To: design team
Subject: kick-off, mini ducted camera quadcopter

Our retail customers want a palm-sized, ready-to-fly ducted camera quadcopter for beginners who film family and friends indoors and in calm weather outside. We plan for 200,000 a year.

**Targets**
- Size: inside 210 mm wide, 180 mm long and 55 mm high, at any camera angle.
- Take-off mass: 150 g at most.
- Flight: 10 minutes of hover on one pack, from a single 3.7 V cell, at about 21 W.
- Life: 200 flights on the original motors.
- Camera: tilts by remote from straight up to straight down, within 3 seconds.
- Position: holds its place indoors without satellite signals.
- Safety: a palm or wall pressing on a rotor opening with 10 N must not reach the blades.
- Controls: power key and lit symbols on top.
- Pack: changed by hand without tools; full in 90 minutes from a 5 V USB Type-C supply, in or out of the craft.
- Spares: the user can change blades and their protection with simple tools from the box.
- Environment: 0 to 40 °C, damp summer air, no rain.

**Given interfaces**
- Nose camera, 720p, already bought: board 11 mm square and 0.8 mm thick, holder 8.5 mm square, lens barrel 7 mm across and ending 9.4 mm ahead of the board.
- USB Type-C plugs with overmoulds up to 12.35 x 6.5 mm.

**Cost**
Factory cost of the craft with one pack: 25 US dollars.

**Who makes it**
We are a mid-sized consumer electronics maker with a toolroom, plastics and rubber moulding, a press shop, machining, surface-mount lines, welding and hand assembly. Regular suppliers cover die casting, composite sheet, thermoforming, foams, springs, turned parts, motors, cells and connectors.

# The design

**Ten minutes from one cell**

Flight time sets the rotors, so I start there. I budget 119 g at take-off, but my piece-by-piece estimate comes to about 130 g, so I size the lift for 130 g. That is 0.32 N from each of four rotors.

A 1.2 Ah cell holds 1.2 x 3.7 = 4.4 Wh. Using 80% of it at 21 W gives 0.8 x 4.4 / 21 = 0.17 h, or ten minutes. A cell of that size weighs 22 g.

For a given weight, hover power goes inversely with propeller diameter. A 50 mm propeller would make a smaller craft, but at equal efficiency it needs 21 x 66/50 = 28 W and flies under eight minutes. I take 66 mm with three blades. About 75 mm would all but fill the limits on length and width, with larger and heavier ducts, guards and spokes.

At 20,000 rpm I expect 0.48 N and 3.4 mN m from each propeller. The four together lift 1.92 N, 1.5 times the weight of 130 g. At the permitted 150 g the ratio would be only 1.3, so I treat the mass limit as a ceiling. Thrust goes with speed squared, so hover needs 20,000 x √(0.32/0.48) = 16,300 rpm and about 2.3 mN m.

Brushed motors are cheaper, but 200 flights are 33 hours of running, and small brushes wear out well before that. I buy 1104-size brushless outrunners, rated 2.5 mN m and 3.4 peak. Drive is direct, and the controllers read the angle from back EMF, which saves gears and encoders. Two propellers turn each way, so their torques cancel.

**Packing the body between the ducts**

The rotors stand 106.6 mm apart across the craft and 78.6 mm along it. The ducts are 82 mm outside, so front and rear ones merge, and the body fills the gap between left and right.

The pack is 70 mm long, the flight board 66, the video board 23 and the camera pod 25. End to end that is 184 mm before any wall, which breaks the length limit. So I stack them: pack below a deck, boards above it. The pack sits toward the rear and balances the camera, servo and video board ahead.

For the structure I compare a composite plate with two large mouldings. The plate is stiffer, but ducts, motor seats, battery bay and board posts would all be extra pieces with their own screws. At 200,000 a year and 25 dollars, moulded ABS wins. A lower frame carries everything, and an upper shell closes it with ten screws. Walls are 1 mm with a degree of draft.

Each motor sits in a cup on three spokes. Two are plain, 2.2 mm wide. The third is an open channel, 3.2 mm inside, for the motor's leads. Three 0.7 mm wires side by side measure 2.1 mm, and ribs 2.0 mm apart pinch them. If one plain spoke carried the whole peak thrust, with the rotor's axis 34.7 mm from the duct, the stress at the duct would be 0.48 x 34.7 / (2.2 x 2.3²/6) = 9 MPa, which is low for ABS. Stiffness is the real concern: I estimate the cup's first vibration near rotor speed, so propellers must be balanced, and the spokes stiffened until it lies well above the 333 Hz of 20,000 rpm.

**Blades, walls and palms**

The tips run at 33 mm radius. The throat is 34.7 mm, but the blades turn higher up in the flare, where the gap is more than 3 mm. I therefore count on no extra thrust from the ducts.

The propellers are moulded in nylon, which is tough enough for knocks. Each is pressed onto a knurled 1.5 mm shaft. Nylon loosens when damp and warm, so the gripping bore is held between 1.40 and 1.465 mm. A 1 mm gap under the skirt takes a pry tool. A 2.6 mm hole in the cup's floor lets a pin back the shaft during pressing, which spares bearings and spokes.

One nylon guard covers two ducts and fits either side, so one mould serves both. Six barbs hold it, and eight pegs locate it. Its ribs are 1.6 mm wide and leave the air path open. A closer grille would be stiffer and keep fingers out, but it would cost mass and airflow.

**Half a turn for the camera**

The simplest drive puts a servo directly on the tilt axis. The pod is 21.6 mm wide and the servo 17 mm, so the nose would be 38.6 mm wide before walls, more than the 35 mm body. I place the servo behind the pod instead and link them with two equal acetal gears on axes 20 mm apart.

Load is small: 6 g hanging 10 mm off the axis needs 0.6 mN m, against the servo's rated 10. At 90 degrees a second the half turn takes 2 seconds. Friction in the servo's gears holds the angle, so no brake is needed. Tooth play of 0.08 mm at 10 mm radius lets the picture move by half a degree.

The pod is two ABS halves round the camera. Its trunnions run in seats split between frame and shell, and the camera lead leaves through the hollow right one. The bay is open above, ahead and below.

**Pack, boards and leads**

The pack slides in from behind. Its lid's edges are the rails, hooks on the frame carry them, and a moulded latch locks it. Case and lid are ABS, welded ultrasonically. The connector is rated 15 A against bursts of 13 A. The bay's wall is cut back to 12 mm above the floor, which clears the largest USB overmould by 0.35 mm, so the pack charges in place.

A downward camera and a barometer hold position. Slots in the chin and vents in the flanks let air past the boards. On top, four lamps shine through an icon film, with foam between them to stop stray light, and the power key is a tongue cut in the panel.

Each kind of plug serves only one kind of lead, so none fits a socket with different pins. One 1.4 x 4 mm screw serves shell, boards and pod.

Assembly runs upward: motors and leads, downward camera, boards, closed pod, servo and its gear, plugs, then the shell. The panel board is plugged in outside the shell and laid in its tray. Propellers, guards and pack come last, so the parts that wear or break come off first.

**Where it stands against the brief**

The stiffer spokes and the changes I ask for under flight time, rotor openings, charging and spares aren't in the model that follows yet, and all five hold up its release.

- Size: met. It measures 189 mm wide, 163 long and 46 high, including the camera's corners as they swing. The deeper pack I ask for below makes it 49 high.
- Mass: to be tested. 119 g is budgeted and 130 g estimated, both under 150. The changes add about 7 g for the cell, and more for its case, the spokes, the guards and the grilles.
- Ten minutes at 21 W: missed on these figures. Hover may draw 7 A, or 26 W, which leaves eight minutes. The pack needs a larger cell, 26 x 10/60 / (0.8 x 3.7) = 1.5 Ah, or about 1.6 Ah and 28 W with its own extra weight but before the weight and drag of spokes, guards and grilles, and the buyer must say whether such power will do. At the same length and width that cell is 9 x 1.6/1.2 = 12 mm thick, so case and bay must be 3 mm deeper.
- Single 3.7 V cell: met.
- 200 flights: to be tested. At full thrust the motors work at their peak torque with nothing spare. With the larger cell alone, hover takes 2.3 x 137/130 = 2.4 mN m of the rated 2.5, so if spokes, guards and grilles push it past that, the motors must be stronger.
- Tilt: met, 180 degrees in 2 seconds.
- Nose camera: met. Its 11 mm board lies between bosses 12 mm apart and its 8.5 mm holder between ribs 8.6 mm apart. The 7 mm barrel passes a 7.2 mm hole and ends 0.3 mm behind the window.
- Holding position: to be tested.
- 10 N on a rotor opening: missed. I estimate that the inner ring touches the blades at 2.7 to 5 N, and that the guard yields at about 13 N. A finger also fits between its ribs, and from below between the spokes. That is too high a price for the open air path: the guards need stiffer, closer ribs and the ducts a grille below, to keep both palm and finger off the blades. Their sizes, and the mass and thrust they cost, have to be worked out and tested.
- Key and lit symbols on top: met.
- Pack change by hand: to be tested. It should need no more than a fingernail, and the latch should free at 4 to 5.5 N.
- Charging in 90 minutes: to be tested, about 70 estimated, but 70 x 1.6/1.2 = 93 with a 1.6 Ah cell, so the charger must draw more than its present 1 A. Access in the craft is met.
- Spares: missed until the tools exist, then to be tested. Guards unclip with a thin tool that presses their barbs in, but a propeller needs about 50 N, a pry tool and a backing pin. None of these tools is drawn yet, and all must come in the box.
- Heat and damp: to be tested, above all the propeller's grip.
- 25 dollars: not costed. One guard mould, one gear mould, one plastics screw, sensorless motors and moulded latches serve it.
- 200,000 a year: moulding and die cutting suit it.

design.py (build123d, millimetres) builds the pieces and their assembly, and ends with product, the parts list, where each made piece names the folder of its shop programs. Its other words: bodies: what moves as one, the first standing still; joins: how the copies of a body hold; joints: a tree, each at 0 in the pose drawn; after: joints that move first; holds_by: the pair that keeps a setting, or hand, or load; stops: copies that meet at the end of a range; couples: gears, screws, belts and cables; cables: drawn only; order: each copy with the way it comes from, and how far; show: about six seconds of the product at work; comes_out: pulls right out; limbs: a latch, tab or flap that bends as part of its piece; yearly: how many are made in a year; spec: the ratings, loads, sizes and flows of such a product; drives: what moves each axis; tools: tool points with their payload; balances: it walks, flies, swims or balances; tolerances: datums, sizes and fits that matter, by piece. Part 1 of 2:

FILE: design.py
"""Mini ducted camera quadcopter. Nose toward -y, the craft's left toward +x, origin on the floor under the middle of the rotors."""

import math
from functools import cache

from build123d import *


WALL = 1.0
DRAFT, RIB_DRAFT, SHUT_OFF = 1.0, 0.6, 3.5  # degrees: on walls, on ribs and bosses, on windows where steel shuts on steel
SEAT_PLAY, LEAD_IN = 0.08, 0.3
INSIDE_R, TIGHT_R, ROOT_R = WALL / 2, 0.4, 0.3  # inside corners: between walls, where room is short, and at the roots of ribs and bosses
SLOPE = math.tan(math.radians(DRAFT))

# Rotors and ducts. Angles round a duct are those of the front left one; the other three mirror it.
ROTOR_X, ROTOR_Y = 53.3, 39.3
CORNERS = {"front left": (1, -1), "front right": (-1, -1), "rear right": (-1, 1), "rear left": (1, 1)}
ROTORS = [(sx * ROTOR_X, sy * ROTOR_Y) for sx, sy in CORNERS.values()]
DUCT_R, THROAT_R = 41, 34.7
DECK_Z, BELL_Z, CHINE_Z, SEAM_Z, RIM_Z = 13.5, 14.7, 16.9, 18, 23.5
DECK_TOP = DECK_Z + WALL
DISH_INSET = 4.6
BELL = [(34.6, 11), (35, 16.5), (36, 19), (37.6, 21.4), (39.9, 23.5), (44, 26.2), (53, 31.4), (72, 41.5)]  # radius, height; it runs on into the shoulder
CREST_R, BLEND_R = 3.8, 11
WAIST_Y, STRUT_R, NOTCH_R = 64, 14, 3
DIP_X, DIP_FRONT, DIP_REAR = (13, 21, 34), (27.4, 18.8), (22.5, 19.3)  # the rims sink toward the fuselage and blend up into it: heights at the first two x
SPOKE_ANGLES, SPOKE_W, SPOKE_H = (0, -120), 2.2, 2.4
CHANNEL_ANGLE, CHANNEL_W, CHANNEL_H, CHANNEL_NOTCH_Z, CHANNEL_KNEE_R = 120, 3.2, 2.2, 17.5, 9.8
CLIP_RADII, CLIP_L, CLIP_GAP, PHASE_D = (14, 30), 1.4, 2, 0.7  # pairs of ribs in the channel that pinch the motor's three leads
CUP_R, CUP_Z, CUP_TOP, MOTOR_Z = 8.1, 4.3, 10, 7.6
ANVIL_D = 2.6  # a pin backs the motor's shaft through this hole while the propeller is pressed on
LIP_ARCS, LIP_H = ((-100, 36), (14, 22)), 1.0  # start and length of the lips that centre the shell

# Fuselage sections: y, half width at the foot, top of the side (x, z), edge of the roof (x, z), crown.
SPINE = [
    (-84, 17.6, 17.2, 41.0, 14.5, 42.9, 43.3),
    (-55, 17.6, 17.1, 41.5, 14.4, 43.7, 44.2),
    (-28, 17.6, 16.4, 40.6, 13.4, 42.9, 43.4),
    (-3, 17.5, 15.4, 38.5, 12.1, 40.7, 41.5),
    (22, 17.4, 14.5, 35.7, 11.1, 37.8, 38.7),
    (46, 17.3, 13.7, 32.6, 10.1, 34.5, 35.4),
    (72, 17.3, 12.7, 28.4, 9.0, 30.1, 31.0),
]
TAIL = [(17, 63.8, 4), (23, 63.4, 6), (29, 61.4, 12), (40, 49, 17.5)]  # z, rear end, corner radius
NOSE_Y, CHEEK_X, CHEEK_STEP_Y, CHEEK_EDGE_R = -80.4, 17.5, -39, 3
CHEEK_BEVEL = [  # x, then the corners (y, z, radius) of the side outline from the top down
    (13.2, [(-90, 46, 14), (-91, 12, 12), (-60, 7, 20)]),
    (18.0, [(-73, 36.2, 3), (-74.2, 20, 4), (-60, 15, 10)]),
]
CHEEK_SEAM = [(-66, SEAM_Z), (-76, 24.5)]
RECESS_X, RECESS_Y, RECESS_R = 11.2, -53.3, 4
ROOF_OVAL, ROOF_OVAL_AT = (10, 7), Location((0, 42, 35.5), (-8.5, 0, 0))  # size and floor of the shallow dish in the roof
CHIN_Z, BAY_Y = 1.2, -10
CHIN = [(CHIN_Z, 12, -35, BAY_Y - 0.6), (DECK_Z + 0.5, 16.3, -40.3, BAY_Y)]  # z, half width, front, rear
FOOT_W, FOOT_L, CHIN_FOOT = 3.6, 10.5, (8.3, -27)
CHIN_SLOTS, CHIN_SLOT_Y = (-4.5, -1.5, 1.5, 4.5), (-21.5, -19)  # cooling slots

# One thread-forming screw serves shell, boards and pod. Shell screws: x, y, height of the joint
SCREW_D, SCREW_L, HEAD_D, HEAD_H = 1.4, 4, 2.4, 0.9
PILOT_D, PILOT_L, CLEAR_D, COUNTERBORE_D, BOSS_D, SEAT_D, SEAT_T = 1.1, 3.6, 1.6, 2.7, 3.1, 4.7, 1.2
RIM_SCREW_R = 38.8
SHELL_SCREWS = [(sx * (ROTOR_X + RIM_SCREW_R), sy * ROTOR_Y, SEAM_Z) for sx, sy in CORNERS.values()]
CHEEK_SCREWS = [(x, -57.5, 16.5) for x in (18.2, -18.2)]  # they close the pod's bearings and hold the servo down
SHELL_SCREWS += [(23, 0, 23.5), (-23, 0, 23.5), (8, 56, 26.5), (-8, 56, 26.5), *CHEEK_SCREWS]

# Guards
GUARD_TOP, GUARD_DOME_R, GUARD_RIM = 32.4, 117, (39.7, 41.1)
GUARD_T = (2.5, 1.6)  # depth of the ribs in the middle and at the rim
GUARD_RING_R, GUARD_RIB_W, GUARD_EDGE_R, GUARD_ENDS = 24, 1.6, 0.5, -122
GUARD_NODES, GUARD_RIBS, GUARD_WEB = ((-1.7, 0.6), (3.2, 0.2)), (-37, 55), 2.2  # the web between the nodes reaches this far along each rib
BRIDGE_X, BRIDGE_W, BRIDGE_TOP = (-2.5, 15), 4, 25.3
PEG_X, PEG_D, PEG_Z = (4, 12.5), 1.8, 19.5
RIB_PEG_R, RIB_PEG_D, RIB_PEG_Z = 38.9, 1.3, 20.6  # a peg under each rib's end keeps the rim from giving at the barb beside it
TAB_ANGLES, TAB_R, TAB_W, BARB_R, BARB_Z = (-114, -45, 47), (38.8, 39.7), 2.2, 40.6, 19.7

# Motor, 1104 class, from the underside of its base
BELL_D, BELL_FOOT, BELL_TOP, SHAFT_D, SHAFT_TOP = 15, 3.1, 9.4, 1.5, 15.2
BASE_D, BASE_H, TUBE_D, BEARING_D, BEARING_H, BEARING_Z = 13.8, 2.3, 5, 4, 2, (0.9, 5.6)
STATOR_D, STATOR_Z, STATOR_H, TEETH, POLES = 11.4, 3.5, 4, 9, 12
MOTOR_PCD, MOTOR_SCREW_L, MOTOR_HOLES, LEAD_R = 6.6, 3, (60, 180, 300), 4.6

# Propeller, from the underside of its hub. Blade sections: radius, leading edge, trailing edge, pitch angle, thickness.
HUB_D, HUB_H, HUB_EDGE_R, BLADES, BLADE_Z = 11, 6.3, 2.4, 3, 3.3
HUB_GRIP, HUB_GRIP_Z, HUB_PLAY = 0.07, 4.3, 0.04  # the bore grips the shaft above this height, with about 50 N, and guides it below
HUB_BAND = (-0.03, 0.035)  # limits of the gripping bore: the widest still holds when the nylon is damp and warm
HUB_GAP = 1  # between skirt and bell, for prying the propeller off
BLADE = [(3.3, 2.7, -2.7, 25, 1.3), (7, 4.8, -4.8, 21, 1.25), (11, 6.2, -6.2, 17, 1.15), (17, 6.9, -6.8, 14, 1.05),
         (24, 6.5, -6.4, 11, 1.0), (29, 5.9, -5.3, 9, 1.0), (31.5, 5.3, -4.3, 8.5, 1.0), (32.7, 4.1, -2.8, 8, 1.0)]
CAMBER, TRAILING_EDGE = 0.03, 0.4  # at 20,000 rpm the propeller takes 3.4 mN m and lifts 0.48 N
CHORD_STATIONS = (0, 0.02, 0.08, 0.2, 0.4, 0.65, 0.9, 1)  # parts of the chord, from the leading edge
PROP_PHASES = (25, 50, 15, 35)

# Camera pod, from its tilt axis; the lens looks along -y
TILT_Y, TILT_Z = -65, 29.5
POD_R, POD_X, POD_EDGE_R, POD_WALL, NECK_D, NECK_Y = 10.5, 10.8, 1.5, 1.2, 16, -11.9
BEZEL_D, BEZEL_Y, WINDOW_D, WINDOW_T, WINDOW_Y, RING_W, RING_T = 18.6, (-10.7, -13.8), 14.4, 0.5, -12.9, 0.7, 0.3
WINDOW_R, RING_R = WINDOW_D / 2 - 0.1, WINDOW_D / 2 - 0.04
BEZEL_LIP, BEZEL_LIP_ARC = 0.7, 90  # the lip under the lens stands out ahead and below
BEZEL_PIN_D, BEZEL_PIN_R = 1.2, 5.4  # it keeps the lip at the bottom
TRUNNION_D, TRUNNION_BORE, TRUNNION_PLAY, TONGUE_W = 4.4, 2.4, 0.15, 8  # the trunnions run in damping grease
POD_SCREWS = ((7.6, 4.4), (-7.6, -4.4))  # x, z
CAMERA_BOARD, CAMERA_BOARD_T, CAMERA_Y, HOLDER_W, LENS_D, LENS_Y = 11, 0.8, -3.2, 8.5, 7, -12.6
CAMERA_RIB_X = 3.4  # four ribs key the lens holder at its corners, and the camera is glued to them
DOWN_CAMERA_Y, DOWN_LENS_D, DOWN_CAMERA_H = -28, 5, 4.5

# Tilt drive: a servo behind the recess and a pair of equal gears in the left cheek
MODULE, GEAR_TEETH, BACKLASH, GEAR_X, GEAR_W, GEAR_BORE, GEAR_FLAT, GEAR_GRIP = 0.8, 25, 0.08, 12.8, 1.8, 3.6, 1.3, 0.08
GEAR_LINE, KEEPER_X, KEEPER_W = -7, GEAR_X + GEAR_W + 0.5, 0.8  # a rib in the cheek keeps each gear on its shaft
SERVO_Y = TILT_Y + MODULE * GEAR_TEETH * math.cos(math.radians(GEAR_LINE))
SERVO_Z = TILT_Z + MODULE * GEAR_TEETH * math.sin(math.radians(GEAR_LINE))
SERVO_X, SERVO_W, SERVO_L, SERVO_NECK_X, SERVO_WALL_Z = (-7.5, 9.5), 8.2, 16.2, 11.6, 20.5
SERVO_FOOT, SERVO_TOP = SERVO_Z + SERVO_W / 2 - SERVO_L, SERVO_Z + SERVO_W / 2

# Icon panel, from the middle of its top face
PANEL_AT = Location((0, -35.3, 43.4), (-2.2, 0, 0))
PANEL, FILM, FILM_T, SHEET_R = (22.6, 31), (20, 28), 0.125, 1
TRAY, PANEL_BOARD, PANEL_BOARD_Z = (20.4, 28.6), (19.6, 27.8, 0.8), -4.6  # the board lies between the tray's rounded corners
WEB_W, WEB_Y, WEB_Z, WEB_R = 14, -51.4, 39.9, 0.6  # an arch closes the slit between the tray and the camera's bay
LAMP_Y, LAMP_PITCH, LAMP_WINDOW_D = 4, 8.5, 4
LAMPS = [(x, y) for x in (-LAMP_PITCH / 2, LAMP_PITCH / 2) for y in (LAMP_Y - LAMP_PITCH / 2, LAMP_Y + LAMP_PITCH / 2)]
BAFFLE, BAFFLE_T, BAFFLE_HOLE_D = PANEL_BOARD[0], 3.8, 4  # free thickness: the panel squeezes it by a quarter, and so holds its board
KEY_Y, KEY_ROOT, KEY, KEY_SLOT = -9.6, -8.5, (13, 4), 1
GATE_PAD, GATE_PAD_D = (7.8, KEY_Y), 1.6  # the panel is gated underneath, where the vestige hangs free in the tray
SWITCH_X, KEY_NUB = 2.5, 0.55  # the nub stands 0.3 above a KMR2 switch, which is 1.9 high and travels 0.25

# Side vents
VENT_PLANE = Plane((15.25, 38, 27.9), x_dir=(-0.045, 1, 0), z_dir=(1, 0.045, 0.19))
RIGHT_VENT_PLANE = Plane((-15.25, 38, 27.9), x_dir=(-0.045, -1, 0), z_dir=(-1, 0.045, 0.19))
VENT_L, VENT_H, VENT_LEAN, VENT_T, VENT_PROUD = 13, 8.2, -4.2, 1.4, 0.1
VENT_TAPER, VENT_SHEAR = 7, 5.5  # the seat is drawn sideways out of the leaning flank
VENT_SLOTS, VENT_SLOT, VENT_PITCH = 4, 1.5, 2.9

# Boards: middle (y), size, screw holes. Sockets: x, y, turn (0: a flat plug's lead leaves toward -y), kind
BOARD_Z, BOARD_T, BOARD_CORNER_R = 19.5, 1.0, 1
FLIGHT_Y, FLIGHT_BOARD, FLIGHT_HOLES = 18, (28, 66), [(x, y) for x in (11.3, -11.3) for y in (-8.3, 14.6, 48.3)]
VIDEO_Y, VIDEO_BOARD, VIDEO_HOLES = -27.5, (24, 23), [(9.6, -36.3), (-9.6, -18.7)]
SOCKET_PITCH, SOCKET_Y, SOCKET_H, LEAD_Z = 1.2, (-2.5, 2), 1.4, 0.9  # Molex Pico-EZmate, flat
FINE_PITCH, FINE_Y, FINE_H, FINE_PLUG_H, FINE_WIRE_D = 0.8, (-0.9, 1.1), 1.7, 2.3, 0.4  # JST SUR, upright, for 32 AWG
# Pitch and ways. Each kind serves one lead only, so that no plug fits a socket with other pins.
KINDS = {"Three-way": (SOCKET_PITCH, 3), "Four-way": (SOCKET_PITCH, 4), "Five-way": (SOCKET_PITCH, 5),
         "Fine three-way": (FINE_PITCH, 3), "Fine four-way": (FINE_PITCH, 4), "Fine five-way": (FINE_PITCH, 5)}
FLIGHT_SOCKETS = {"front left": (10.7, -0.5, 90, "Three-way"), "front right": (-10.7, -0.5, -90, "Three-way"), "rear right": (-10.7, 22.3, -90, "Three-way"), "rear left": (10.7, 22.3, 90, "Three-way"),
                  "link": (0, 1.4, 0, "Five-way"), "panel": (0, 10, 0, "Fine five-way"), "servo": (0, 18, 0, "Fine three-way")}
VIDEO_SOCKETS = {"link": (3.2, -19.5, 180, "Five-way"), "front camera": (-7, -28, 0, "Four-way"), "down camera": (8.5, -27.5, 90, "Fine four-way")}
PANEL_SOCKET = (0, 5, 0, "Fine five-way")
BAROMETER, BAROMETER_CASE = (0, 32.5), (2.5, 2, 0.95)  # under the flight board
FOAM_PAD = (6, BOARD_Z - DECK_TOP)  # stuck to the deck; the barometer sinks into its dry top, and breathes through it
ANTENNA = (-11.6, 37.2)

# Battery pack, from the foot of its front face
PACK_Y, PACK_L, PACK_TOP, PACK_END_R, PACK_EDGE_R, PACK_WALL = BAY_Y + 0.1, 70, 12.3, 7, 3, 0.95
PACK_X, LID_X, RAIL_L, PACK_FOOT = (14.3, 14.0), 15.5, 36, (8.3, 54)
HOOKS, HOOK_L, HOOK_X, GUIDE_X, GUIDE_L = (15.5, 26.5), 6, 14.55, 15.75, 62
HOOK_Z, HOOK_RAMP, RAIL_NOSE = (10.8, PACK_TOP - 0.2), (2.5, 1.1), (0.9, 0.5)  # length and rise of the ramps that lead the pack up
BELLY_Z = 3.5
LATCH_W, LATCH_L, LATCH_SLIT, LATCH_NOSE, LATCH_BARB, LATCH_CATCH = 9, 9, 0.8, -5.7, 0.9, -3.7  # tongue and nose long enough for ABS to spring back
LATCH_T, LATCH_NOSE_R = 1.25, 2.5
LATCH_PLAY, LATCH_LIFT = 0.35, 5  # behind the barb, and degrees to its stop
LATCH_SILL = CHIN_Z + WALL + 0.2
CELL, CELL_Y, CELL_PAD_Y, CELL_TABS = (25, 50, 9), 16.2, 12.8, {"red": 2.2, "black": -8, "white": -2.4}
PACK_BOARD, PACK_BOARD_Y, PACK_BOARD_Z, PACK_POST_Y = (26, 12.6, 0.8), 8.2, 6, 5.5
BULKHEAD_Y, BULKHEAD_T, TAB_GAP = PACK_BOARD_Y + PACK_BOARD[1] / 2 + 0.1, 0.9, 1.3  # ribs of case and lid wall the cell off, but for its tabs
PLUG, PIN_D, PIN_X, PIN_L, PIN_POINT, PLUG_MOUTH_D = (8, 7, 3.8), 1, 2, 4.5, 0.35, 2
PLUG_Z = PACK_BOARD_Z + PACK_BOARD[2]
LATCH_STOP_Z = PLUG_Z - 0.75  # the latch's front wall closes the pack, and stops under the plug
USB_X, USB_W, USB_H = 10.8, 9.2, 3.4  # opening for a USB Type-C receptacle, whose mouth is flush with the case
USB_PLUG = (12.35, 6.5)  # the largest overmould of a USB Type-C plug
POWER_SOCKET = (12, -17.5, -11.4)  # width, back, shoulder
POWER_STEM, POWER_Y, POWER_HOLE_D, POWER_LEG_L = (9, -14.6), -12.8, 1.3, 1.8  # width and back of the stem by which it hangs under the flight board, and its legs
POWER_HOLES = [(PIN_X, POWER_Y), (-PIN_X, POWER_Y)]


def outline(corners):
    """A face from corners (u, v) or (u, v, radius)."""
    with BuildSketch() as sketch:
        Polygon(*[c[:2] for c in corners], align=None)
        for u, v, radius in (c for c in corners if len(c) == 3):
            fillet(sketch.vertices().sort_by_distance((u, v, 0))[0], radius)
    face = sketch.sketch.face()
    return face if face.normal_at().Z > 0 else -face


def prism(plane, corners, start, end):
    """An outline on a plane, drawn out from start to end along the plane's normal."""
    return Solid.extrude(plane.offset(start) * outline(corners), plane.z_dir * (end - start))


def block(xs, ys, tip, root, draft=0.0, radius=0):
    """A rib, pad or pocket along z that has these sizes at its tip and widens by draft toward its root."""
    (x0, x1), (y0, y1), wires = sorted(xs), sorted(ys), []
    for z, g in ((tip, 0), (root, abs(root - tip) * math.tan(math.radians(draft)))):
        corners = [(x0 - g, y0 - g), (x1 + g, y0 - g), (x1 + g, y1 + g), (x0 - g, y1 + g)]
        wires.append(Plane.XY.offset(z) * outline([(*c, radius + g) if radius else c for c in corners]).outer_wire())
    return Solid.make_loft(wires, ruled=True) if draft else Solid.extrude(Face(wires[0]), (0, 0, root - tip))


def pin(x, y, d, tip, root, draft=RIB_DRAFT):
    """A boss or cored hole along z that is d across at its tip and widens by draft toward its root."""
    plane, length = Plane((x, y, tip), x_dir=(1, 1, 0), z_dir=(0, 0, root - tip)), abs(root - tip)
    return Solid.make_cone(d / 2, d / 2 + length * math.tan(math.radians(draft)), length, plane) if draft else Solid.make_cylinder(d / 2, length, plane)


def dished(solid, radius):
    """A pocket whose floor is rounded into its walls."""
    return solid.fillet(radius, solid.faces().sort_by(Axis.Z)[0].edges())


def at_height(edges, z):
    return edges.filter_by(lambda e: all(abs((e @ u).Z - z) < 0.01 for u in (0, 0.5, 1)))


def creases(part, edges):
    """Those of these edges at which the part's faces meet at an angle."""
    faces = [(face, set(face.edges())) for face in part.faces()]
    def angle(edge):
        normals = [face.normal_at(edge @ 0.5) for face, rim in faces if edge in rim]
        return normals[0].get_angle(normals[-1])
    return [edge for edge in edges if angle(edge) > 30]


def across(width, middle=0):
    return middle - width / 2, middle + width / 2


def wider(span, more):
    return span[0] - more, span[1] + more


def polar(radius, angle):
    return radius * math.cos(math.radians(angle)), radius * math.sin(math.radians(angle))


def both_sides(*solids):
    return [*solids, *(s.mirror(Plane.YZ) for s in solids)]


def at_ducts(solid, *angles):
    """A feature drawn about a rotor's axis, turned to these angles in each of the four ducts."""
    front = both_sides(*(solid.moved(Location((ROTOR_X, -ROTOR_Y), a)) for a in angles))
    return [*front, *(s.mirror(Plane.XZ) for s in front)]


def along_y(solid):
    """Lays a feature drawn along z along y: its z becomes y, and its y becomes -z."""
    return solid.rotate(Axis.X, -90)


def along_x(solid):
    return solid.rotate(Axis.Y, 90)


# The skin. Each function gives the outside as a solid, or with an inset the room in it.

@cache
def plan(inset):
    """The airframe seen from above: four ducts round a waist."""
    with BuildSketch() as sketch:
        with Locations(*ROTORS):
            Circle(DUCT_R)
        Rectangle(2 * ROTOR_X, 2 * WAIST_Y)
        fillet(sketch.vertices().filter_by(lambda v: abs(v.Y) > 50 and abs(v.X) < 30), STRUT_R)
        fillet(sketch.vertices().filter_by(lambda v: abs(v.Y) < 1 and abs(v.X) > ROTOR_X), NOTCH_R)
        if inset:
            offset(amount=-inset, kind=Kind.INTERSECTION)
    return sketch.sketch.face()


@cache
def spine(inset):
    with BuildPart() as body:
        for y, foot, side, side_z, edge, edge_z, crown in SPINE:
            with BuildSketch(Plane.XZ.offset(-y)) as section:
                with BuildLine():
                    for s in (1, -1):
                        ThreePointArc((s * foot, 10), (s * (0.68 * foot + 0.32 * side), (10 + side_z) / 2), (s * side, side_z))
                        Line((s * side, side_z), (s * edge, edge_z))
                    ThreePointArc((edge, edge_z), (0, crown), (-edge, edge_z))
                    Line((foot, 10), (-foot, 10))
                make_face()
                if inset:
                    offset(amount=-inset, kind=Kind.INTERSECTION)
                if inset == WALL:
                    fillet(section.vertices().group_by(Axis.Y)[1], INSIDE_R)
        loft()
    return body.part


@cache
def tail(inset):
    with BuildPart() as body:
        for z, end, radius in TAIL:
            with BuildSketch(Plane.XY.offset(z)):
                x, y = 19 - inset, end - 1.2 * inset
                add(outline([(-x, 10), (x, 10), (x, y, radius - inset), (-x, y, radius - inset)]))
        loft()
        add(block(across(50), (-90, 22), 17, 50))
    return body.part


@cache
def nose(inset):
    """What the cheeks' bevels and their round front leave of a block."""
    with BuildPart() as body:
        for x, corners in [(-x, c) for x, c in CHEEK_BEVEL[::-1]] + CHEEK_BEVEL:
            with BuildSketch(Plane.YZ.offset(x - math.copysign(1.1 * inset, x))):
                add(outline([(-25, corners[0][1]), *corners, (-25, corners[-1][1])]))
        loft(ruled=True)
        with BuildSketch(Plane.YZ):
            add(outline([(-20, 50), (-50, 50), (NOSE_Y + 1.6, 42.3, 6), (NOSE_Y - 0.4, 17.6, 8), (-62, DECK_Z), (-20, DECK_Z)]))
            if inset:
                offset(amount=-inset, kind=Kind.INTERSECTION)
        extrude(amount=20, both=True, mode=Mode.INTERSECT)
        front = body.faces().filter_by(lambda f: abs(f.normal_at().X) < 0.001 and f.center().Y < -60)
        fillet(front.edges().filter_by(lambda e: abs(e.center().X) > 10), CHEEK_EDGE_R - inset)
    return body.part


@cache
def air(inset):
    """The passage through one duct."""
    bell = Edge.make_spline([(r, 0, z) for r, z in BELL])
    points = [bell @ (k / 12) + (bell % (k / 12)).rotate(Axis.Y, 90) * inset for k in range(13)]
    with BuildPart() as body:
        with BuildSketch(Plane.XZ):
            with BuildLine():
                wall = Spline(*[(p.X, p.Z) for p in points])
                Polyline(wall @ 1, ((wall @ 1).X, 60), (0, 60), (0, (wall @ 0).Y), wall @ 0)
            make_face()
        revolve()
    return body.part


@cache
def wing(inset):
    """The two left ducts, with the shoulder that rises between them into the fuselage."""
    rim = RIM_Z - inset
    with BuildPart() as body:
        add(block((5, 100), across(170), 12, 40))
        for s in (1, -1):
            add(air(inset).moved(Location((ROTOR_X, s * ROTOR_Y), s * 90)), mode=Mode.SUBTRACT)
        fillet(body.edges().filter_by(lambda e: abs(e.center().Y) < 0.01 and e.length > 30), CREST_R - inset)
        add(prism(Plane.XZ.rotated((0, 0, 0.8)), [(-3, 12), (16.9 - inset, 12), (14.6 - inset, 40), (-3, 40)], -90, 90))
        add(block((0, 100), across(168), 12, 40), mode=Mode.INTERSECT)
        fillet(body.edges().filter_by(GeomType.BSPLINE).filter_by(lambda e: 12 < e.center().X < 17 and e.bounding_box().size.X < 4), BLEND_R + inset)
        add(prism(Plane.YZ, [(-90, rim), (-ROTOR_Y, rim), (0, rim + 15), (ROTOR_Y - 8, rim), (90, rim), (90, 50), (-90, 50)], -1, 101), mode=Mode.SUBTRACT)
        add(block((ROTOR_X, 101), across(100), rim, 50), mode=Mode.SUBTRACT)
        for (root, low), start, end in ((DIP_FRONT, 45, 90), (DIP_REAR, -90, -ROTOR_Y)):
            add(prism(Plane.XZ, [(-1, root - inset), (DIP_X[0], root - inset), (DIP_X[1], low - inset, 5), (DIP_X[2], rim + 0.8), (-1, 34)], start, end), mode=Mode.SUBTRACT)
    return body.part


def recess(inset, waist, end):
    """The camera's bay between the cheeks; it widens from the height waist toward end."""
    with BuildPart() as body:
        for z, more in ((waist, inset), (end, inset + 0.01 * abs(end - waist))):
            with BuildSketch(Plane.XY.offset(z)):
                x, y = RECESS_X + more, RECESS_Y + more
                add(outline([(-x, -90), (x, -90), (x, y, RECESS_R + more), (-x, y, RECESS_R + more)]))
        loft()
    return body.part


@cache
def upper_skin(inset):
    """The outside of the upper shell as one solid; with an inset, the room in it."""
    with BuildPart() as behind:
        step = CHEEK_STEP_Y + inset
        add(prism(Plane.XY, [(-12, step - 2), (12, step - 2), (14, step), (22, step + 8), (22, 80), (-22, 80), (-22, step + 8), (-14, step)], 5, 50))
        add(nose(inset))
    with BuildPart() as fuselage:
        add(spine(inset))
        add(tail(inset), mode=Mode.INTERSECT)
        add(behind.part, mode=Mode.INTERSECT)
        if inset == WALL:
            cheeks = fuselage.edges().filter_by(lambda e: e.center().Y < CHEEK_STEP_Y - 1 and e.center().Z > 41 and 13 < abs(e.center().X) < 14.5)
            corners = fuselage.edges().filter_by(lambda e: e.center().Y > 55 and e.center().Z > 20 and abs(e.center().X) > 9)
            fillet(creases(fuselage.part, cheeks + corners), TIGHT_R)
    with BuildPart() as bounds:
        for z in (9, 49):
            with BuildSketch(Plane.XY.offset(z)):
                add(plan(inset + (z - SEAM_Z) * SLOPE))
        loft(ruled=True)
    with BuildPart() as left:
        add(wing(inset))
        add(bounds.part, mode=Mode.INTERSECT)
        if inset == WALL:
            # The groove under the rims, and its two branches under each strut
            rims = left.edges(Select.NEW).filter_by(lambda e: e.center().Z > SEAM_Z)
            struts = left.edges().filter_by(lambda e: e not in rims and e.center().Z > SEAM_Z and abs(e.center().Y) > 50 and 18 < e.center().X < DIP_X[2])
            fillet(creases(left.part, rims + struts), TIGHT_R)
    with BuildPart() as body:
        add(fuselage.part)
        add(both_sides(left.part.solid()))
        add(recess(inset, 8, 48), mode=Mode.SUBTRACT)
        if inset == WALL:
            fillet(body.edges(Select.NEW).filter_by(lambda e: e.center().Z > TILT_Z), INSIDE_R)
    return body.part


@cache
def lower_skin(inset):
    """The outside of the lower frame's dish, cheeks and chin; with an inset, the room in it."""
    with BuildPart() as cheeks:
        add(prism(Plane.XZ, [(s * (CHEEK_X - inset + 0.02 * (z - SEAM_Z)), z) for s, z in ((1, 10), (1, 28), (-1, 28), (-1, 10))], 50, 90))
        add(nose(inset), mode=Mode.INTERSECT)
    with BuildPart() as chin:
        for z, x, front, rear in CHIN:
            with BuildSketch(Plane.XY.offset(z + inset)):
                x, front, rear = x - 0.75 * inset, front + 0.7 * inset, rear - inset
                add(outline([(-x, rear), (-x, front, 4), (x, front, 4), (x, rear)]))
        loft()
        if inset == WALL:
            fillet(chin.faces().sort_by(Axis.Z)[0].edges() + chin.edges().filter_by(lambda e: e.center().Y > BAY_Y - 2 and e.center().Z < DECK_Z), INSIDE_R)
    with BuildPart() as body:
        for z, more in ((DECK_Z + inset, DISH_INSET + 0.35 * inset), (CHINE_Z + inset / 2, inset + 0.05), (SEAM_Z + 1, inset - 0.05)):
            with BuildSketch(Plane.XY.offset(z)):
                add(plan(more))
        loft(ruled=True)
        add(cheeks.part)
        add(chin.part)
        if not inset:
            fillet(body.edges(Select.NEW), TIGHT_R)
        add(recess(inset, 32, 10), mode=Mode.SUBTRACT)
        if inset == WALL:
            fillet(body.edges(Select.NEW), INSIDE_R)
    return body.part


@cache
def below_seam():
    """All that lies under the seam between shell and frame, which climbs at the cheeks."""
    with BuildPart() as body:
        add(block(across(300), across(300), -40, SEAM_Z))
        ramp = prism(Plane.YZ, [*CHEEK_SEAM, (-84, CHEEK_SEAM[1][1]), (-88, SEAM_Z)], -25, 25)
        add(ramp & block(across(2 * CHEEK_X + 1.5), (-95, -60), CHEEK_SEAM[1][1] + 1, SEAM_Z - 1, SHUT_OFF))
    return body.part


def under_shell():
    """All that lies under the upper shell, whose bells and cheek bosses reach down past the seam."""
    with BuildPart() as body:
        add(below_seam())
        add([pin(x, y, 2 * THROAT_R + 4.6, BELL_Z, SEAM_Z + 1, 0) for x, y in ROTORS], mode=Mode.SUBTRACT)
        add([pin(x, y, BOSS_D + 0.4, z, SEAM_Z + 1, 0) for x, y, z in CHEEK_SCREWS], mode=Mode.SUBTRACT)
    return body.part


def spoke_z(r):
    """Height of the spokes' middle at this radius: they climb from the motor cup to the duct."""
    return MOTOR_Z - 0.3 + (r - CUP_R) * (DECK_TOP - MOTOR_Z - 0.3) / (THROAT_R - CUP_R)


def vent_outline(grow=0.0):
    u, v = VENT_L / 2 + 1.15 * grow, VENT_H / 2 + grow
    lean = VENT_LEAN * v / VENT_H
    return outline([(-u - lean, -v, 0.8 + grow), (u - lean, -v, 0.8 + grow), (u + lean, v, 0.8 + grow), (-u + lean, v, 0.8 + grow)])


def vent_wedge(top, bottom, play=0.0):
    """The vent's tapered body between two depths, or with play its seat."""
    taper, shear = (math.tan(math.radians(a)) for a in (VENT_TAPER, VENT_SHEAR))
    return Solid.make_loft([Pos(0, -z * shear, z) * vent_outline(play + z * taper).outer_wire() for z in (top, bottom)], ruled=True)


def vent_seat():
    return vent_wedge(2, -2, 0.04)


def panel_tray(wall):
    """The stepped pocket for the panel and its board; with a wall, the lump that holds it."""
    with BuildPart() as body:
        add(block(across(PANEL[0] + 0.2 + 2 * wall), across(PANEL[1] + 0.2 + 2 * wall), -WALL - wall, 3, 3.5, 1.5 + wall))
        add(dished(block(across(TRAY[0] + 2 * wall), across(TRAY[1] + 2 * wall), PANEL_BOARD_Z - wall, -0.5, 3.5, 0.8 + wall), INSIDE_R + wall))
        if wall == WALL:
            fillet(body.edges(Select.NEW), INSIDE_R)
    return body.part.solid().moved(PANEL_AT)


def roof_oval(wall):
    """The dish in the roof; with a wall, the lump behind it."""
    with BuildSketch() as floor:
        Ellipse(ROOF_OVAL[0] / 2 + wall, ROOF_OVAL[1] / 2 + wall)
    return Solid.extrude(Pos(0, 0, -wall) * ROOF_OVAL_AT * floor.sketch.face(), (0, 0, 3))


def guard_ribs():
    """Start and end of the guard's four ribs about a rotor's axis, anticlockwise; the second runs to the bridge."""
    (hub, node), outer = GUARD_NODES, GUARD_RIM[1]
    return [(node, polar(outer, GUARD_RIBS[1])), (hub, (hub[0], ROTOR_Y + 2)), (hub, polar(outer + 2, GUARD_ENDS)), (node, polar(outer, GUARD_RIBS[0]))]


def rib_pegs():
    """Where the pegs stand on the three ribs that end at the rim."""
    return [Vector(end) + (Vector(start) - end).normalized() * (math.hypot(*end) - RIB_PEG_R) for k, (start, end) in enumerate(guard_ribs()) if k != 1]


def trunnion_slots(inner, outer):
    """The slots in the cheeks that pass down over the pod's trunnions."""
    with BuildPart() as body:
        add(prism(Plane.YZ, [(TILT_Y + s * (TONGUE_W / 2 + 0.1 + (TILT_Z - z) * 3 * SLOPE), z) for s, z in ((1, 17), (1, TILT_Z), (-1, TILT_Z), (-1, 17))], inner, outer))
        add(along_x(pin(-TILT_Z, TILT_Y, TRUNNION_D + TRUNNION_PLAY, inner, outer, 0)))
    return both_sides(body.part.solid())


def shell_notches():
    """Notches in the ducts' lower edges for the motor leads and the guards' barbs. The barbs' are open below, to need no slides"""
    barb = block((TAB_R[1], DUCT_R + 1), across(TAB_W + 0.4), BARB_Z + 0.25, SEAM_Z - 1, SHUT_OFF)
    lead = block((THROAT_R - 1, THROAT_R + 2.6), across(CHANNEL_W + 2 * WALL + 0.3), CHANNEL_NOTCH_Z, BELL_Z - 1, SHUT_OFF)
    return at_ducts(barb, *TAB_ANGLES) + at_ducts(lead, CHANNEL_ANGLE)


def servo_fork(x):
    """A rib between the camera's bay and the panel's tray that straddles the servo and holds its gear in mesh."""
    with BuildPart() as fork:
        add(block(across(WALL, x), (RECESS_Y + WALL / 2, SERVO_Y + SERVO_W / 2 + 1.3), SERVO_TOP - 2.5, WEB_Z + 1, RIB_DRAFT))
        add(block(across(3, x), across(SERVO_W + 0.1, SERVO_Y), SERVO_TOP + 0.2, SERVO_TOP - 3, 6), mode=Mode.SUBTRACT)
    return fork.part.solid()


def make_upper_shell():
    web = block(across(WEB_W), across(3, WEB_Y), WEB_Z, 45, DRAFT) - along_x(pin(-WEB_Z, WEB_Y, 2 * WEB_R, -WEB_W, WEB_W, 0))
    with BuildPart() as room:
        add(upper_skin(WALL))
        add([panel_tray(WALL), roof_oval(WALL), web], mode=Mode.SUBTRACT)
        add([servo_fork(x) for x in wider(SERVO_X, -3.5)], mode=Mode.SUBTRACT)
        fillet(room.edges(Select.NEW), ROOT_R)
        add([block((KEEPER_X, CHEEK_X + 1), across(KEEPER_W, y), z - GEAR_BORE / 2, 45, RIB_DRAFT) for y, z in ((TILT_Y, TILT_Z), (SERVO_Y, SERVO_Z))], mode=Mode.SUBTRACT)
        fillet(room.edges(Select.NEW), ROOT_R)
        add([pin(x, y, BOSS_D, z, 44) for x, y, z in SHELL_SCREWS], mode=Mode.SUBTRACT)
    with BuildPart() as shell:
        add(upper_skin(0))
        add(room.part, mode=Mode.SUBTRACT)
        add(under_shell(), mode=Mode.SUBTRACT)
        add([panel_tray(0), roof_oval(0)], mode=Mode.SUBTRACT)
        add(block(across(10), (-3, PANEL_SOCKET[1] + 8.5), PANEL_BOARD_Z - 2, PANEL_BOARD_Z + 1, 0, 1).moved(PANEL_AT), mode=Mode.SUBTRACT)
        add([pin(x, y, PILOT_D - 0.05, z + PILOT_L - 0.2, z - 1) for x, y, z in SHELL_SCREWS], mode=Mode.SUBTRACT)
        add(trunnion_slots(RECESS_X - 1, RECESS_X + 2) + shell_notches(), mode=Mode.SUBTRACT)
        add(at_ducts(block((TAB_R[0] - 1, TAB_R[1] + 0.1), across(TAB_W + 0.5), SEAM_Z + 1, RIM_Z + 1), *TAB_ANGLES), mode=Mode.SUBTRACT)
        add(both_sides(*(pin(ROTOR_X + x, 0, PEG_D + 0.25, SEAM_Z + 0.5, RIM_Z + 1, 0) for x in PEG_X)), mode=Mode.SUBTRACT)
        add([hole for at in rib_pegs() for hole in at_ducts(pin(at.X, at.Y, RIB_PEG_D + 0.2, SEAM_Z + 1, RIM_Z + 1, 0), 0)], mode=Mode.SUBTRACT)
        add(both_sides(vent_seat().moved(VENT_PLANE.location)), mode=Mode.SUBTRACT)
    return shell.part


def motor_cup():
    """One motor cup on its two spokes and its channel for the leads, about the rotor's axis."""
    root, end = CUP_R - 1, THROAT_R + 1.6
    def strip(below, above, start=root, stop=end):
        return [(start, spoke_z(start) - below), (stop, spoke_z(stop) - below), (stop, spoke_z(stop) + above), (start, spoke_z(start) + above)]
    with BuildPart() as cup:
        with BuildSketch(Plane.XZ):
            add(outline([(0, CUP_TOP), (CUP_R - 0.05, CUP_TOP), (CUP_R, spoke_z(CUP_R)), (CUP_R - 0.1, CUP_Z, 0.9),
                         (CUP_R - 1.3, CUP_Z), (CUP_R - 1.4, MOTOR_Z - SEAT_T, INSIDE_R), (0, MOTOR_Z - SEAT_T)]))
        revolve()
        spoke = [(root, spoke_z(root) - 0.6), (THROAT_R + 1, spoke_z(THROAT_R) - 1.7), (end + 1.2, DECK_TOP - 0.3), (THROAT_R + 0.3, DECK_TOP - 0.1), (root, spoke_z(root) + SPOKE_H - 0.6)]
        add([prism(Plane.XZ, spoke, -SPOKE_W / 2, SPOKE_W / 2).rotate(Axis.Z, a) for a in SPOKE_ANGLES])
        way = Plane.XZ.rotated((0, 0, CHANNEL_ANGLE))
        add(prism(way, strip(0.55, 0.45 + CHANNEL_H, root, THROAT_R + 1.1), *across(CHANNEL_W + 2 * WALL)))
        sill = spoke_z(CHANNEL_KNEE_R) + 0.45
        channel = prism(way, [(5, sill), (CHANNEL_KNEE_R, sill, 3), *strip(-0.45, 6)[1:3], (5, 14)], *across(CHANNEL_W))
        floor = channel.faces().filter_by(lambda f: f.normal_at().Z < -0.5)
        add(channel.fillet(INSIDE_R, floor.edges().filter_by(lambda e: abs((e % 0.5).dot(way.z_dir)) < 0.5)), mode=Mode.SUBTRACT)
        add([prism(way, strip(0, CHANNEL_H + 0.25, *across(CLIP_L, r)), s * CLIP_GAP / 2, s * (CHANNEL_W + WALL) / 2) for r in CLIP_RADII for s in (1, -1)])
        add(dished(pin(0, 0, BASE_D + 0.3, MOTOR_Z, 14, DRAFT), INSIDE_R), mode=Mode.SUBTRACT)
        add([pin(*polar(MOTOR_PCD / 2, CHANNEL_ANGLE + a), CLEAR_D, 5, 9, 0) for a in MOTOR_HOLES] + [pin(0, 0, ANVIL_D, 5, 9, 0)], mode=Mode.SUBTRACT)
    return cup.part.solid()


def counterbores(grow=0.0):
    return [pin(x, y, COUNTERBORE_D + 2 * grow, z - SEAT_T + grow, DECK_Z - 1) for x, y, z in SHELL_SCREWS]


def hook_windows():
    """The windows in the deck through which the mould forms the battery hooks and their ramps."""
    top, end, foot = HOOK_Z[1], HOOK_L + HOOK_RAMP[0], HOOK_Z[1] - HOOK_RAMP[1]
    window = prism(Plane.YZ, [(-0.2, top), (HOOK_L, top), (end, foot), (end + 0.2, foot), (end + 0.2, DECK_TOP + 1), (-0.2, DECK_TOP + 1)], HOOK_X - 0.2, GUIDE_X)
    return both_sides(*(window.moved(Location((0, PACK_Y + y))) for y in HOOKS))


def bay_slot():
    """The slot in the battery bay's end wall for the socket and the pack's latch."""
    return block(across(LATCH_W + 0.6), (BAY_Y - 2, PACK_Y + PIN_L + 0.3), CHIN_Z + WALL, DECK_TOP + 1, SHUT_OFF)


def tongue():
    """The post under a trunnion; it fills the slot in the shell's cheek."""
    with BuildPart() as post:
        for z in (SEAM_Z - 2.5, TILT_Z - 0.1):
            with BuildSketch(Plane.XY.offset(z)):
                with Locations((RECESS_X + 0.8, TILT_Y)):
                    Rectangle(0.95 + 1.2 * (TILT_Z - z) * SLOPE, TONGUE_W + 6 * (TILT_Z - z) * SLOPE)
        loft(ruled=True)
    return post.part.solid()


def belly_wall():
    """One side of the battery bay; it guides the pack's rail, and is cut back for the charging plug."""
    root, guide, inner, outer = DECK_Z + 0.5, HOOK_Z[0], GUIDE_X, GUIDE_X + 0.3 + WALL
    clear, over = PACK_Y + PACK_BOARD_Y + USB_PLUG[0] / 2 + 0.4, PLUG_Z + (USB_H + USB_PLUG[1]) / 2 + 0.25
    with BuildPart() as wall:
        with BuildSketch(Plane.XZ):
            add(outline([(inner - 0.6, root), (inner - 0.6, DECK_Z), (inner, DECK_Z, INSIDE_R), (inner, guide), (inner + 0.1, BELLY_Z), (inner + 0.1 + WALL, BELLY_Z),
                         (outer, DECK_Z, INSIDE_R), (outer + 0.6, DECK_Z), (outer + 0.6, root)]))
        extrude(amount=PACK_L, both=True)
        with BuildSketch(Plane.YZ):
            add(outline([(PACK_Y + 0.5, root), (PACK_Y + 0.8, over), (clear, over), (clear + 1, BELLY_Z, 2), (PACK_Y + GUIDE_L - 3, BELLY_Z, 4), (PACK_Y + GUIDE_L, root)]))
        extrude(amount=2 * GUIDE_X, mode=Mode.INTERSECT)
    return wall.part.solid()


def make_lower_frame():
    floor, (width, back, shoulder) = CHIN_Z + WALL / 2, POWER_SOCKET
    with BuildPart() as room:
        add(lower_skin(WALL))
        add([pin(x, y, BOSS_D, BOARD_Z, 0) for x, y in VIDEO_HOLES], mode=Mode.SUBTRACT)
    with BuildPart() as frame:
        add(lower_skin(0))
        add(room.part, mode=Mode.SUBTRACT)
        add(below_seam(), mode=Mode.INTERSECT)
        add([pin(x, y, 2 * THROAT_R, 5, 25, 0) for x, y in ROTORS], mode=Mode.SUBTRACT)
        add(at_ducts(motor_cup(), 0))
        lip = Plane.XZ * outline([(DUCT_R - 2.1, SEAM_Z + LIP_H), (DUCT_R - 2.2, CHINE_Z - 1), (DUCT_R - 0.6, CHINE_Z), (DUCT_R - 0.6, SEAM_Z), (DUCT_R - 1.15, SEAM_Z), (DUCT_R - 1.2, SEAM_Z + LIP_H)])
        add([s for start, length in LIP_ARCS for s in at_ducts(Solid.revolve(lip, length, Axis.Z), start)])
        # Screw seats; those in the rims show as lugs
        add([pin(x, y, SEAT_D, z, DECK_Z + 0.5) if z != SEAM_Z else pin(x, y, SEAT_D - 0.05, DECK_Z + 0.6, z) for x, y, z in SHELL_SCREWS])
        add([pin(x, y, BOSS_D, BOARD_Z, DECK_Z + 0.5) for x, y in FLIGHT_HOLES])
        fillet(at_height(frame.edges().filter_by(GeomType.CIRCLE), DECK_TOP).filter_by(lambda e: e.is_closed and e.radius < SEAT_D), INSIDE_R)
        add([pin(x, y, BOSS_D, BOARD_Z, 0) & block(across(40), across(100), DECK_Z + 0.5, 30) for x, y in VIDEO_HOLES])
        # Tongues that carry the pod
        add(both_sides(tongue()))
        add(along_x(pin(-TILT_Z, TILT_Y, TRUNNION_D + TRUNNION_PLAY, -15, 15, 0)), mode=Mode.SUBTRACT)
        # Pockets for the servo, the downward camera and the battery socket
        for xs, ys, foot, top in ((SERVO_X, across(SERVO_W, SERVO_Y), SERVO_FOOT, SERVO_WALL_Z), (across(HOLDER_W), across(HOLDER_W, DOWN_CAMERA_Y), CHIN_Z + WALL, CHIN_Z + 4)):
            add(block(wider(xs, WALL + SEAT_PLAY), wider(ys, WALL + SEAT_PLAY), top, foot - 0.8, RIB_DRAFT, INSIDE_R + WALL))
            fillet(frame.edges(Select.NEW), TIGHT_R)
            add(dished(block(wider(xs, SEAT_PLAY), wider(ys, SEAT_PLAY), foot, top + 1, RIB_DRAFT, INSIDE_R), TIGHT_R), mode=Mode.SUBTRACT)
        add(pin(0, DOWN_CAMERA_Y, DOWN_LENS_D + 0.4, 0, 3, 0), mode=Mode.SUBTRACT)
        add(block(across(width + 2.2), (back - 1.1, BAY_Y - 1.2), PLUG_Z + 3, floor, RIB_DRAFT))
        fillet(frame.edges(Select.NEW).filter_by(lambda e: e.center().Z < PLUG_Z + 2), ROOT_R)
        add(dished(block(across(width + 0.2), (back - 0.1, shoulder + 0.1), PLUG_Z - 0.4, DECK_Z, RIB_DRAFT, TIGHT_R), ROOT_R), mode=Mode.SUBTRACT)
        add(dished(block(across(width - 1), (back + 0.6, shoulder + 0.1), CHIN_Z + WALL, PLUG_Z, RIB_DRAFT, INSIDE_R), TIGHT_R), mode=Mode.SUBTRACT)
        add(bay_slot(), mode=Mode.SUBTRACT)
        add(block(across(LATCH_W - 1.5), (PACK_Y + LATCH_NOSE - 0.5, PACK_Y + LATCH_CATCH + LATCH_PLAY), 0, CHIN_Z + WALL + 0.1), mode=Mode.SUBTRACT)
        # Battery guides and hooks
        add(both_sides(belly_wall()))
        under, over = HOOK_Z
        hook = [(HOOK_X, over), (HOOK_X, under), (GUIDE_X + 0.05, under, TIGHT_R), (GUIDE_X + 0.05, under - 0.5), (GUIDE_X + 0.5, under - 0.5), (GUIDE_X + 0.5, over)]
        add(both_sides(*(prism(Plane.XZ, hook, -PACK_Y - y - HOOK_L - HOOK_RAMP[0], -PACK_Y - y) for y in HOOKS)))
        add(hook_windows(), mode=Mode.SUBTRACT)
        add(both_sides(block(across(FOOT_W, CHIN_FOOT[0]), across(FOOT_L, CHIN_FOOT[1]), 0, floor, 5, 1)))
        add([block(across(1.3, x), CHIN_SLOT_Y, 0, CHIN_Z + WALL + 0.1) for x in CHIN_SLOTS], mode=Mode.SUBTRACT)
        add(counterbores() + [pin(x, y, CLEAR_D, z - 2, z + 1, 0) for x, y, z in SHELL_SCREWS], mode=Mode.SUBTRACT)
        add([pin(x, y, PILOT_D - 0.05, BOARD_Z - PILOT_L, BOARD_Z + 1) for x, y in FLIGHT_HOLES + VIDEO_HOLES], mode=Mode.SUBTRACT)
    return frame.part


def dome_z(r):
    return GUARD_TOP - GUARD_DOME_R + math.sqrt(GUARD_DOME_R ** 2 - r * r)


def rib_depth(r):
    return GUARD_T[0] - (GUARD_T[0] - GUARD_T[1]) * (r / GUARD_RIM[0]) ** 2


def bar(a, b, width):
    with BuildSketch() as sketch:
        SlotCenterPoint(((a[0] + b[0]) / 2, (a[1] + b[1]) / 2), b, width)
    return sketch.sketch

def make_guard():
    """One guard covers two ducts and serves either side. Origin on the floor, midway between its two rotors."""
    inner, outer = GUARD_RIM
    ribs, node = guard_ribs(), GUARD_NODES[1]
    with BuildSketch() as star:
        add([bar(start, end, GUARD_RIB_W) for start, end in ribs])
        add(outline([node, *(tuple(Vector(start) + (Vector(end) - start).normalized() * GUARD_WEB)[:2] for start, end in ribs)]))
        fillet(star.vertices().filter_by(lambda v: 0.5 < math.hypot(v.X, v.Y) < 6), 2)
    with BuildSketch() as web:
        Circle(outer + 1)
        Circle(inner, mode=Mode.SUBTRACT)
        add(outline([(0, 0), *(polar(70, a) for a in (GUARD_ENDS - 1, -60, 0, 45, 85))]), mode=Mode.INTERSECT)
        with BuildSketch(mode=Mode.PRIVATE) as ring:
            Circle(GUARD_RING_R + GUARD_RIB_W / 2)
            Circle(GUARD_RING_R - GUARD_RIB_W / 2, mode=Mode.SUBTRACT)
        add(ring.sketch)
        add(star.sketch)
        add(outline([(-60, -60), (60, -60), (60, ROTOR_Y), (-60, ROTOR_Y)]), mode=Mode.INTERSECT)
        fillet(web.vertices().filter_by(lambda v: 20 < math.hypot(v.X, v.Y) < inner + 0.1 and v.Y < ROTOR_Y - 3), 1.1)
        for angle in TAB_ANGLES:
            with Locations(polar(TAB_R[1] - 0.3, angle)):
                RectangleRounded(2.2, TAB_W + 1.6, 0.8, rotation=angle)
    with BuildPart() as half:
        with BuildSketch(Plane.XZ):
            with BuildLine():
                ThreePointArc(*[(r, dome_z(r)) for r in (0, GUARD_RING_R, outer)])
                under = ThreePointArc(*[(r, dome_z(r) - rib_depth(r)) for r in (0, GUARD_RING_R, inner - 0.2)])
                Polyline(under @ 1, (inner - 0.1, RIM_Z), (outer, RIM_Z), (outer, dome_z(outer)))
                Line((0, GUARD_TOP), under @ 0)
            make_face()
        revolve()
        extrude(web.sketch, 40, mode=Mode.INTERSECT)
        fillet(half.faces().sort_by(SortBy.AREA)[-1].edges().filter_by(lambda e: e.center().Y < ROTOR_Y - 0.01), GUARD_EDGE_R)
        tab = [(TAB_R[0] - 0.1, RIM_Z + 1.1), (TAB_R[0], SEAM_Z - 0.3), (TAB_R[1] - 0.2, SEAM_Z - 0.3), (BARB_R, BARB_Z - 0.3), (BARB_R, BARB_Z), (TAB_R[1], BARB_Z), (TAB_R[1], RIM_Z + 1.1)]
        add([prism(Plane.XZ, tab, *across(TAB_W)).rotate(Axis.Z, a) for a in TAB_ANGLES])
        add([pin(at.X, at.Y, RIB_PEG_D - 0.05, RIB_PEG_Z, RIM_Z + 1.1) for at in rib_pegs()])
    with BuildPart() as guard:
        add(half.part.moved(Location((0, -ROTOR_Y))))
        mirror(about=Plane.XZ)
        add(block(BRIDGE_X, across(BRIDGE_W), BRIDGE_TOP, RIM_Z + 0.1, 0, 1.2))
        add([pin(x, 0, PEG_D - 0.1, PEG_Z, RIM_Z + 0.5) for x in PEG_X])
        for z in (PEG_Z, RIB_PEG_Z):
            chamfer(guard.edges().filter_by(GeomType.CIRCLE).filter_by_position(Axis.Z, z - 0.01, z + 0.01), LEAD_IN)
    return guard.part


def blade_point(section, u, side=0):
    """The point (y, z) at the part u of a section's chord: on its camber line, or on its upper (side 1) or lower (side -1) face."""
    _, lead, trail, angle, thickness = section
    y = lead + u * (trail - lead)
    z = BLADE_Z + y * math.tan(math.radians(angle)) + 4 * CAMBER * (lead - trail) * u * (1 - u)
    if side:
        z += side * (2.6 * (thickness - TRAILING_EDGE / 3) * math.sqrt(u) * (1 - u) + TRAILING_EDGE * u) / 2
    return y, z


def make_propeller_a():
    """Turns anticlockwise from above, and is pushed onto the motor's knurled shaft. The blades have a round nose, and are thickest at a third of their chord."""
    with BuildPart() as blade:
        for section in BLADE:
            with BuildSketch(Plane.YZ.offset(section[0])):
                with BuildLine():
                    top, bottom = ([blade_point(section, u, side) for u in CHORD_STATIONS] for side in (1, -1))
                    for side, points in ((1, top), (-1, bottom)):
                        Spline(points, tangents=[(0, side), (Vector(points[-1]) - points[-2]).normalized()], tangent_scalars=(1, 1))
                    Line(top[-1], bottom[-1])
                make_face()
        loft()
    with BuildPart() as propeller:
        with BuildSketch(Plane.XZ):
            add(outline([(0, 0), (HUB_D / 2 - 2, 0), (HUB_D / 2 - 2, HUB_GAP), (HUB_D / 2, HUB_GAP), (HUB_D / 2 - HUB_H * SLOPE, HUB_H, HUB_EDGE_R), (0, HUB_H)]))
        revolve()
        with PolarLocations(0, BLADES):
            add(blade.part)
        with BuildSketch(Plane.XZ):
            add(outline([(1.7, 0), (HUB_D / 2 - 1.1, 0), (HUB_D / 2 - 1.25, HUB_H - 1.3, 1.4), (1.8, HUB_H - 1.3, 0.3)]))
        revolve(mode=Mode.SUBTRACT)
        with BuildSketch(Plane.XZ):
            guide, grip = (SHAFT_D + HUB_PLAY) / 2, (SHAFT_D - HUB_GRIP) / 2
            add(outline([(0, 0), (guide + LEAD_IN, 0), (guide, LEAD_IN), (guide, HUB_GRIP_Z - 0.2), (grip, HUB_GRIP_Z), (grip, HUB_H), (0, HUB_H)]))
        revolve(mode=Mode.SUBTRACT)
    return propeller.part


def make_propeller_b():
    with BuildPart() as propeller:
        add(mirror(make_propeller_a(), Plane.XZ, mode=Mode.PRIVATE))
    return propeller.part


def make_motor_base():
    """The leads leave toward +x."""
    with BuildPart() as base:
        for d, height in ((BASE_D, BASE_H), (TUBE_D, BEARING_Z[1] + BEARING_H)):
            with BuildSketch():
                Circle(d / 2)
            extrude(amount=height)
        chamfer(base.faces().sort_by(Axis.Z)[0].edges(), LEAD_IN)
        with Locations(base.faces().sort_by(Axis.Z)[-1]):
            CounterBoreHole(BEARING_D / 2 - 0.4, BEARING_D / 2, BEARING_H)
        with BuildSketch():
            Circle(BEARING_D / 2)
        extrude(amount=BEARING_Z[0] + BEARING_H, mode=Mode.SUBTRACT)
        with Locations(*[polar(MOTOR_PCD / 2, a) for a in MOTOR_HOLES]):
            Hole(SCREW_D / 2, BASE_H)
        add(block((LEAD_R, BASE_D), across(3), 0.5, BASE_H), mode=Mode.SUBTRACT)
    return base.part


def make_motor_stator():
    with BuildPart() as stator:
        with BuildSketch(Plane.XY.offset(STATOR_Z)):
            Circle(STATOR_D / 2)
            Circle(STATOR_D / 2 - 0.45, mode=Mode.SUBTRACT)
            with PolarLocations(STATOR_D / 2, TEETH, 180 / TEETH):
                Rectangle(2, 0.8, mode=Mode.SUBTRACT)
            with PolarLocations(4, TEETH):
                Rectangle(2.8, 0.9)
            Circle(TUBE_D / 2 + 0.6)
            Circle(TUBE_D / 2, mode=Mode.SUBTRACT)
        extrude(amount=STATOR_H)
    return stator.part


def make_motor_winding():
    with BuildPart() as winding:
        with BuildSketch(Plane.YZ.offset(3.3)):
            with Locations((0, STATOR_Z + STATOR_H / 2)):
                RectangleRounded(2.1, STATOR_H + 1.2, 0.7)
                Rectangle(0.9, STATOR_H, mode=Mode.SUBTRACT)
        coil = extrude(amount=1.7, mode=Mode.PRIVATE)
        with PolarLocations(0, TEETH):
            add(coil)
        with BuildSketch(Plane.XY.offset(STATOR_Z - 0.55)):
            Circle(3.7)
            Circle(3.1, mode=Mode.SUBTRACT)
        extrude(amount=0.45)
    return winding.part


def make_motor_bearing():
    """681X, 1.5 x 4 x 2."""
    with BuildPart() as bearing:
        with BuildSketch():
            Circle(BEARING_D / 2)
        extrude(amount=BEARING_H)
        Hole((SHAFT_D + 0.03) / 2)
    return bearing.part


def make_motor_bell():
    """Bell, shaft and retaining ring as one solid, without the knurl of the shaft's end"""
    r, top, seat = BELL_D / 2, BELL_TOP, BEARING_Z[1] + BEARING_H + 0.05
    with BuildPart() as bell:
        with BuildSketch(Plane.XZ):
            add(outline([(0, 0.2), (SHAFT_D / 2, 0.2), (SHAFT_D / 2, 0.5), (1.3, 0.5), (1.3, BEARING_Z[0] - 0.05), (SHAFT_D / 2, BEARING_Z[0] - 0.05), (SHAFT_D / 2, seat), (1.3, seat),
                         (1.3, top - 0.7), (r - 0.5, top - 0.7), (r - 0.5, BELL_FOOT), (r, BELL_FOOT), (r, top, 0.6), (SHAFT_D / 2, top),
                         (SHAFT_D / 2, SHAFT_TOP - 0.3), (SHAFT_D / 2 - 0.3, SHAFT_TOP), (0, SHAFT_TOP)]))
        revolve()
        with BuildSketch(Plane.XY.offset(top - 0.7)):
            for k in range(4):
                SlotArc(Edge.make_circle(5, start_angle=90 * k + 22, end_angle=90 * k + 68), 2.4)
        extrude(amount=0.7, mode=Mode.SUBTRACT)
    return bell.part


def make_motor_magnets():
    with BuildPart() as magnets:
        with BuildSketch(Plane.XY.offset(STATOR_Z - 0.1)):
            Circle(BELL_D / 2 - 0.5)
            Circle(STATOR_D / 2 + 0.25, mode=Mode.SUBTRACT)
            with PolarLocations(STATOR_D / 2 + 0.5, POLES):
                Rectangle(1.1, 0.5, mode=Mode.SUBTRACT)
        extrude(amount=STATOR_H + 0.2)
    return magnets.part


def make_screw(length=SCREW_L):
    """Cross-recessed pan head; origin under the head."""
    with BuildPart() as screw:
        with BuildSketch(Plane.XZ):
            add(outline([(0, -length), (SCREW_D / 2 - 0.25, -length), (SCREW_D / 2, 0.3 - length), (SCREW_D / 2, 0), (HEAD_D / 2, 0), (HEAD_D / 2, HEAD_H, 0.4), (0, HEAD_H)]))
        revolve()
        add([block(across(w), across(1.8 - w), HEAD_H - 0.55, HEAD_H) for w in (0.35, 1.45)], mode=Mode.SUBTRACT)
    return screw.part


def make_motor_screw():
    return make_screw(MOTOR_SCREW_L)


def barrel(inset, side):
    """The pod's front (side -1) or back (side 1) half as a solid; with an inset, the room in it."""
    x, r, edge = POD_X - inset, POD_R - inset, POD_EDGE_R - 0.9 * inset
    with BuildPart() as body:
        with BuildSketch():
            add(outline([(-x, 0), (x, 0), (x - 2 * r * SLOPE, -side * r, edge), (2 * r * SLOPE - x, -side * r, edge)]))
        revolve(axis=Axis.X)
        add(block(across(40), (-side * inset, side * 20), -20, 20), mode=Mode.INTERSECT)
        if side < 0:
            add(along_y(pin(0, 0, NECK_D - 2 * inset, NECK_Y + inset, -5, DRAFT)))
    return body.part


def idle_trunnion(side):
    """Half of the hollow trunnion through which the camera's lead leaves."""
    with BuildPart() as body:
        add(along_x(pin(0, 0, TRUNNION_D, -GEAR_X, -POD_X + 0.6, 0)))
        add(along_x(pin(0, 0, TRUNNION_D + 2, -RECESS_X + 0.1, -POD_X + 0.6, 0)))
        add(block(across(40), (0, side * 10), -10, 10), mode=Mode.INTERSECT)
    return body.part


def d_shaft(d, flat, start, end):
    """A shaft along x with a flat toward -y."""
    with BuildPart() as body:
        add(along_x(pin(0, 0, d, start, end, 0)))
        add(block((start, end), (-flat, -d), -d, d), mode=Mode.SUBTRACT)
        chamfer(body.faces().sort_by(Axis.X)[-1].edges(), LEAD_IN)
    return body.part.solid()
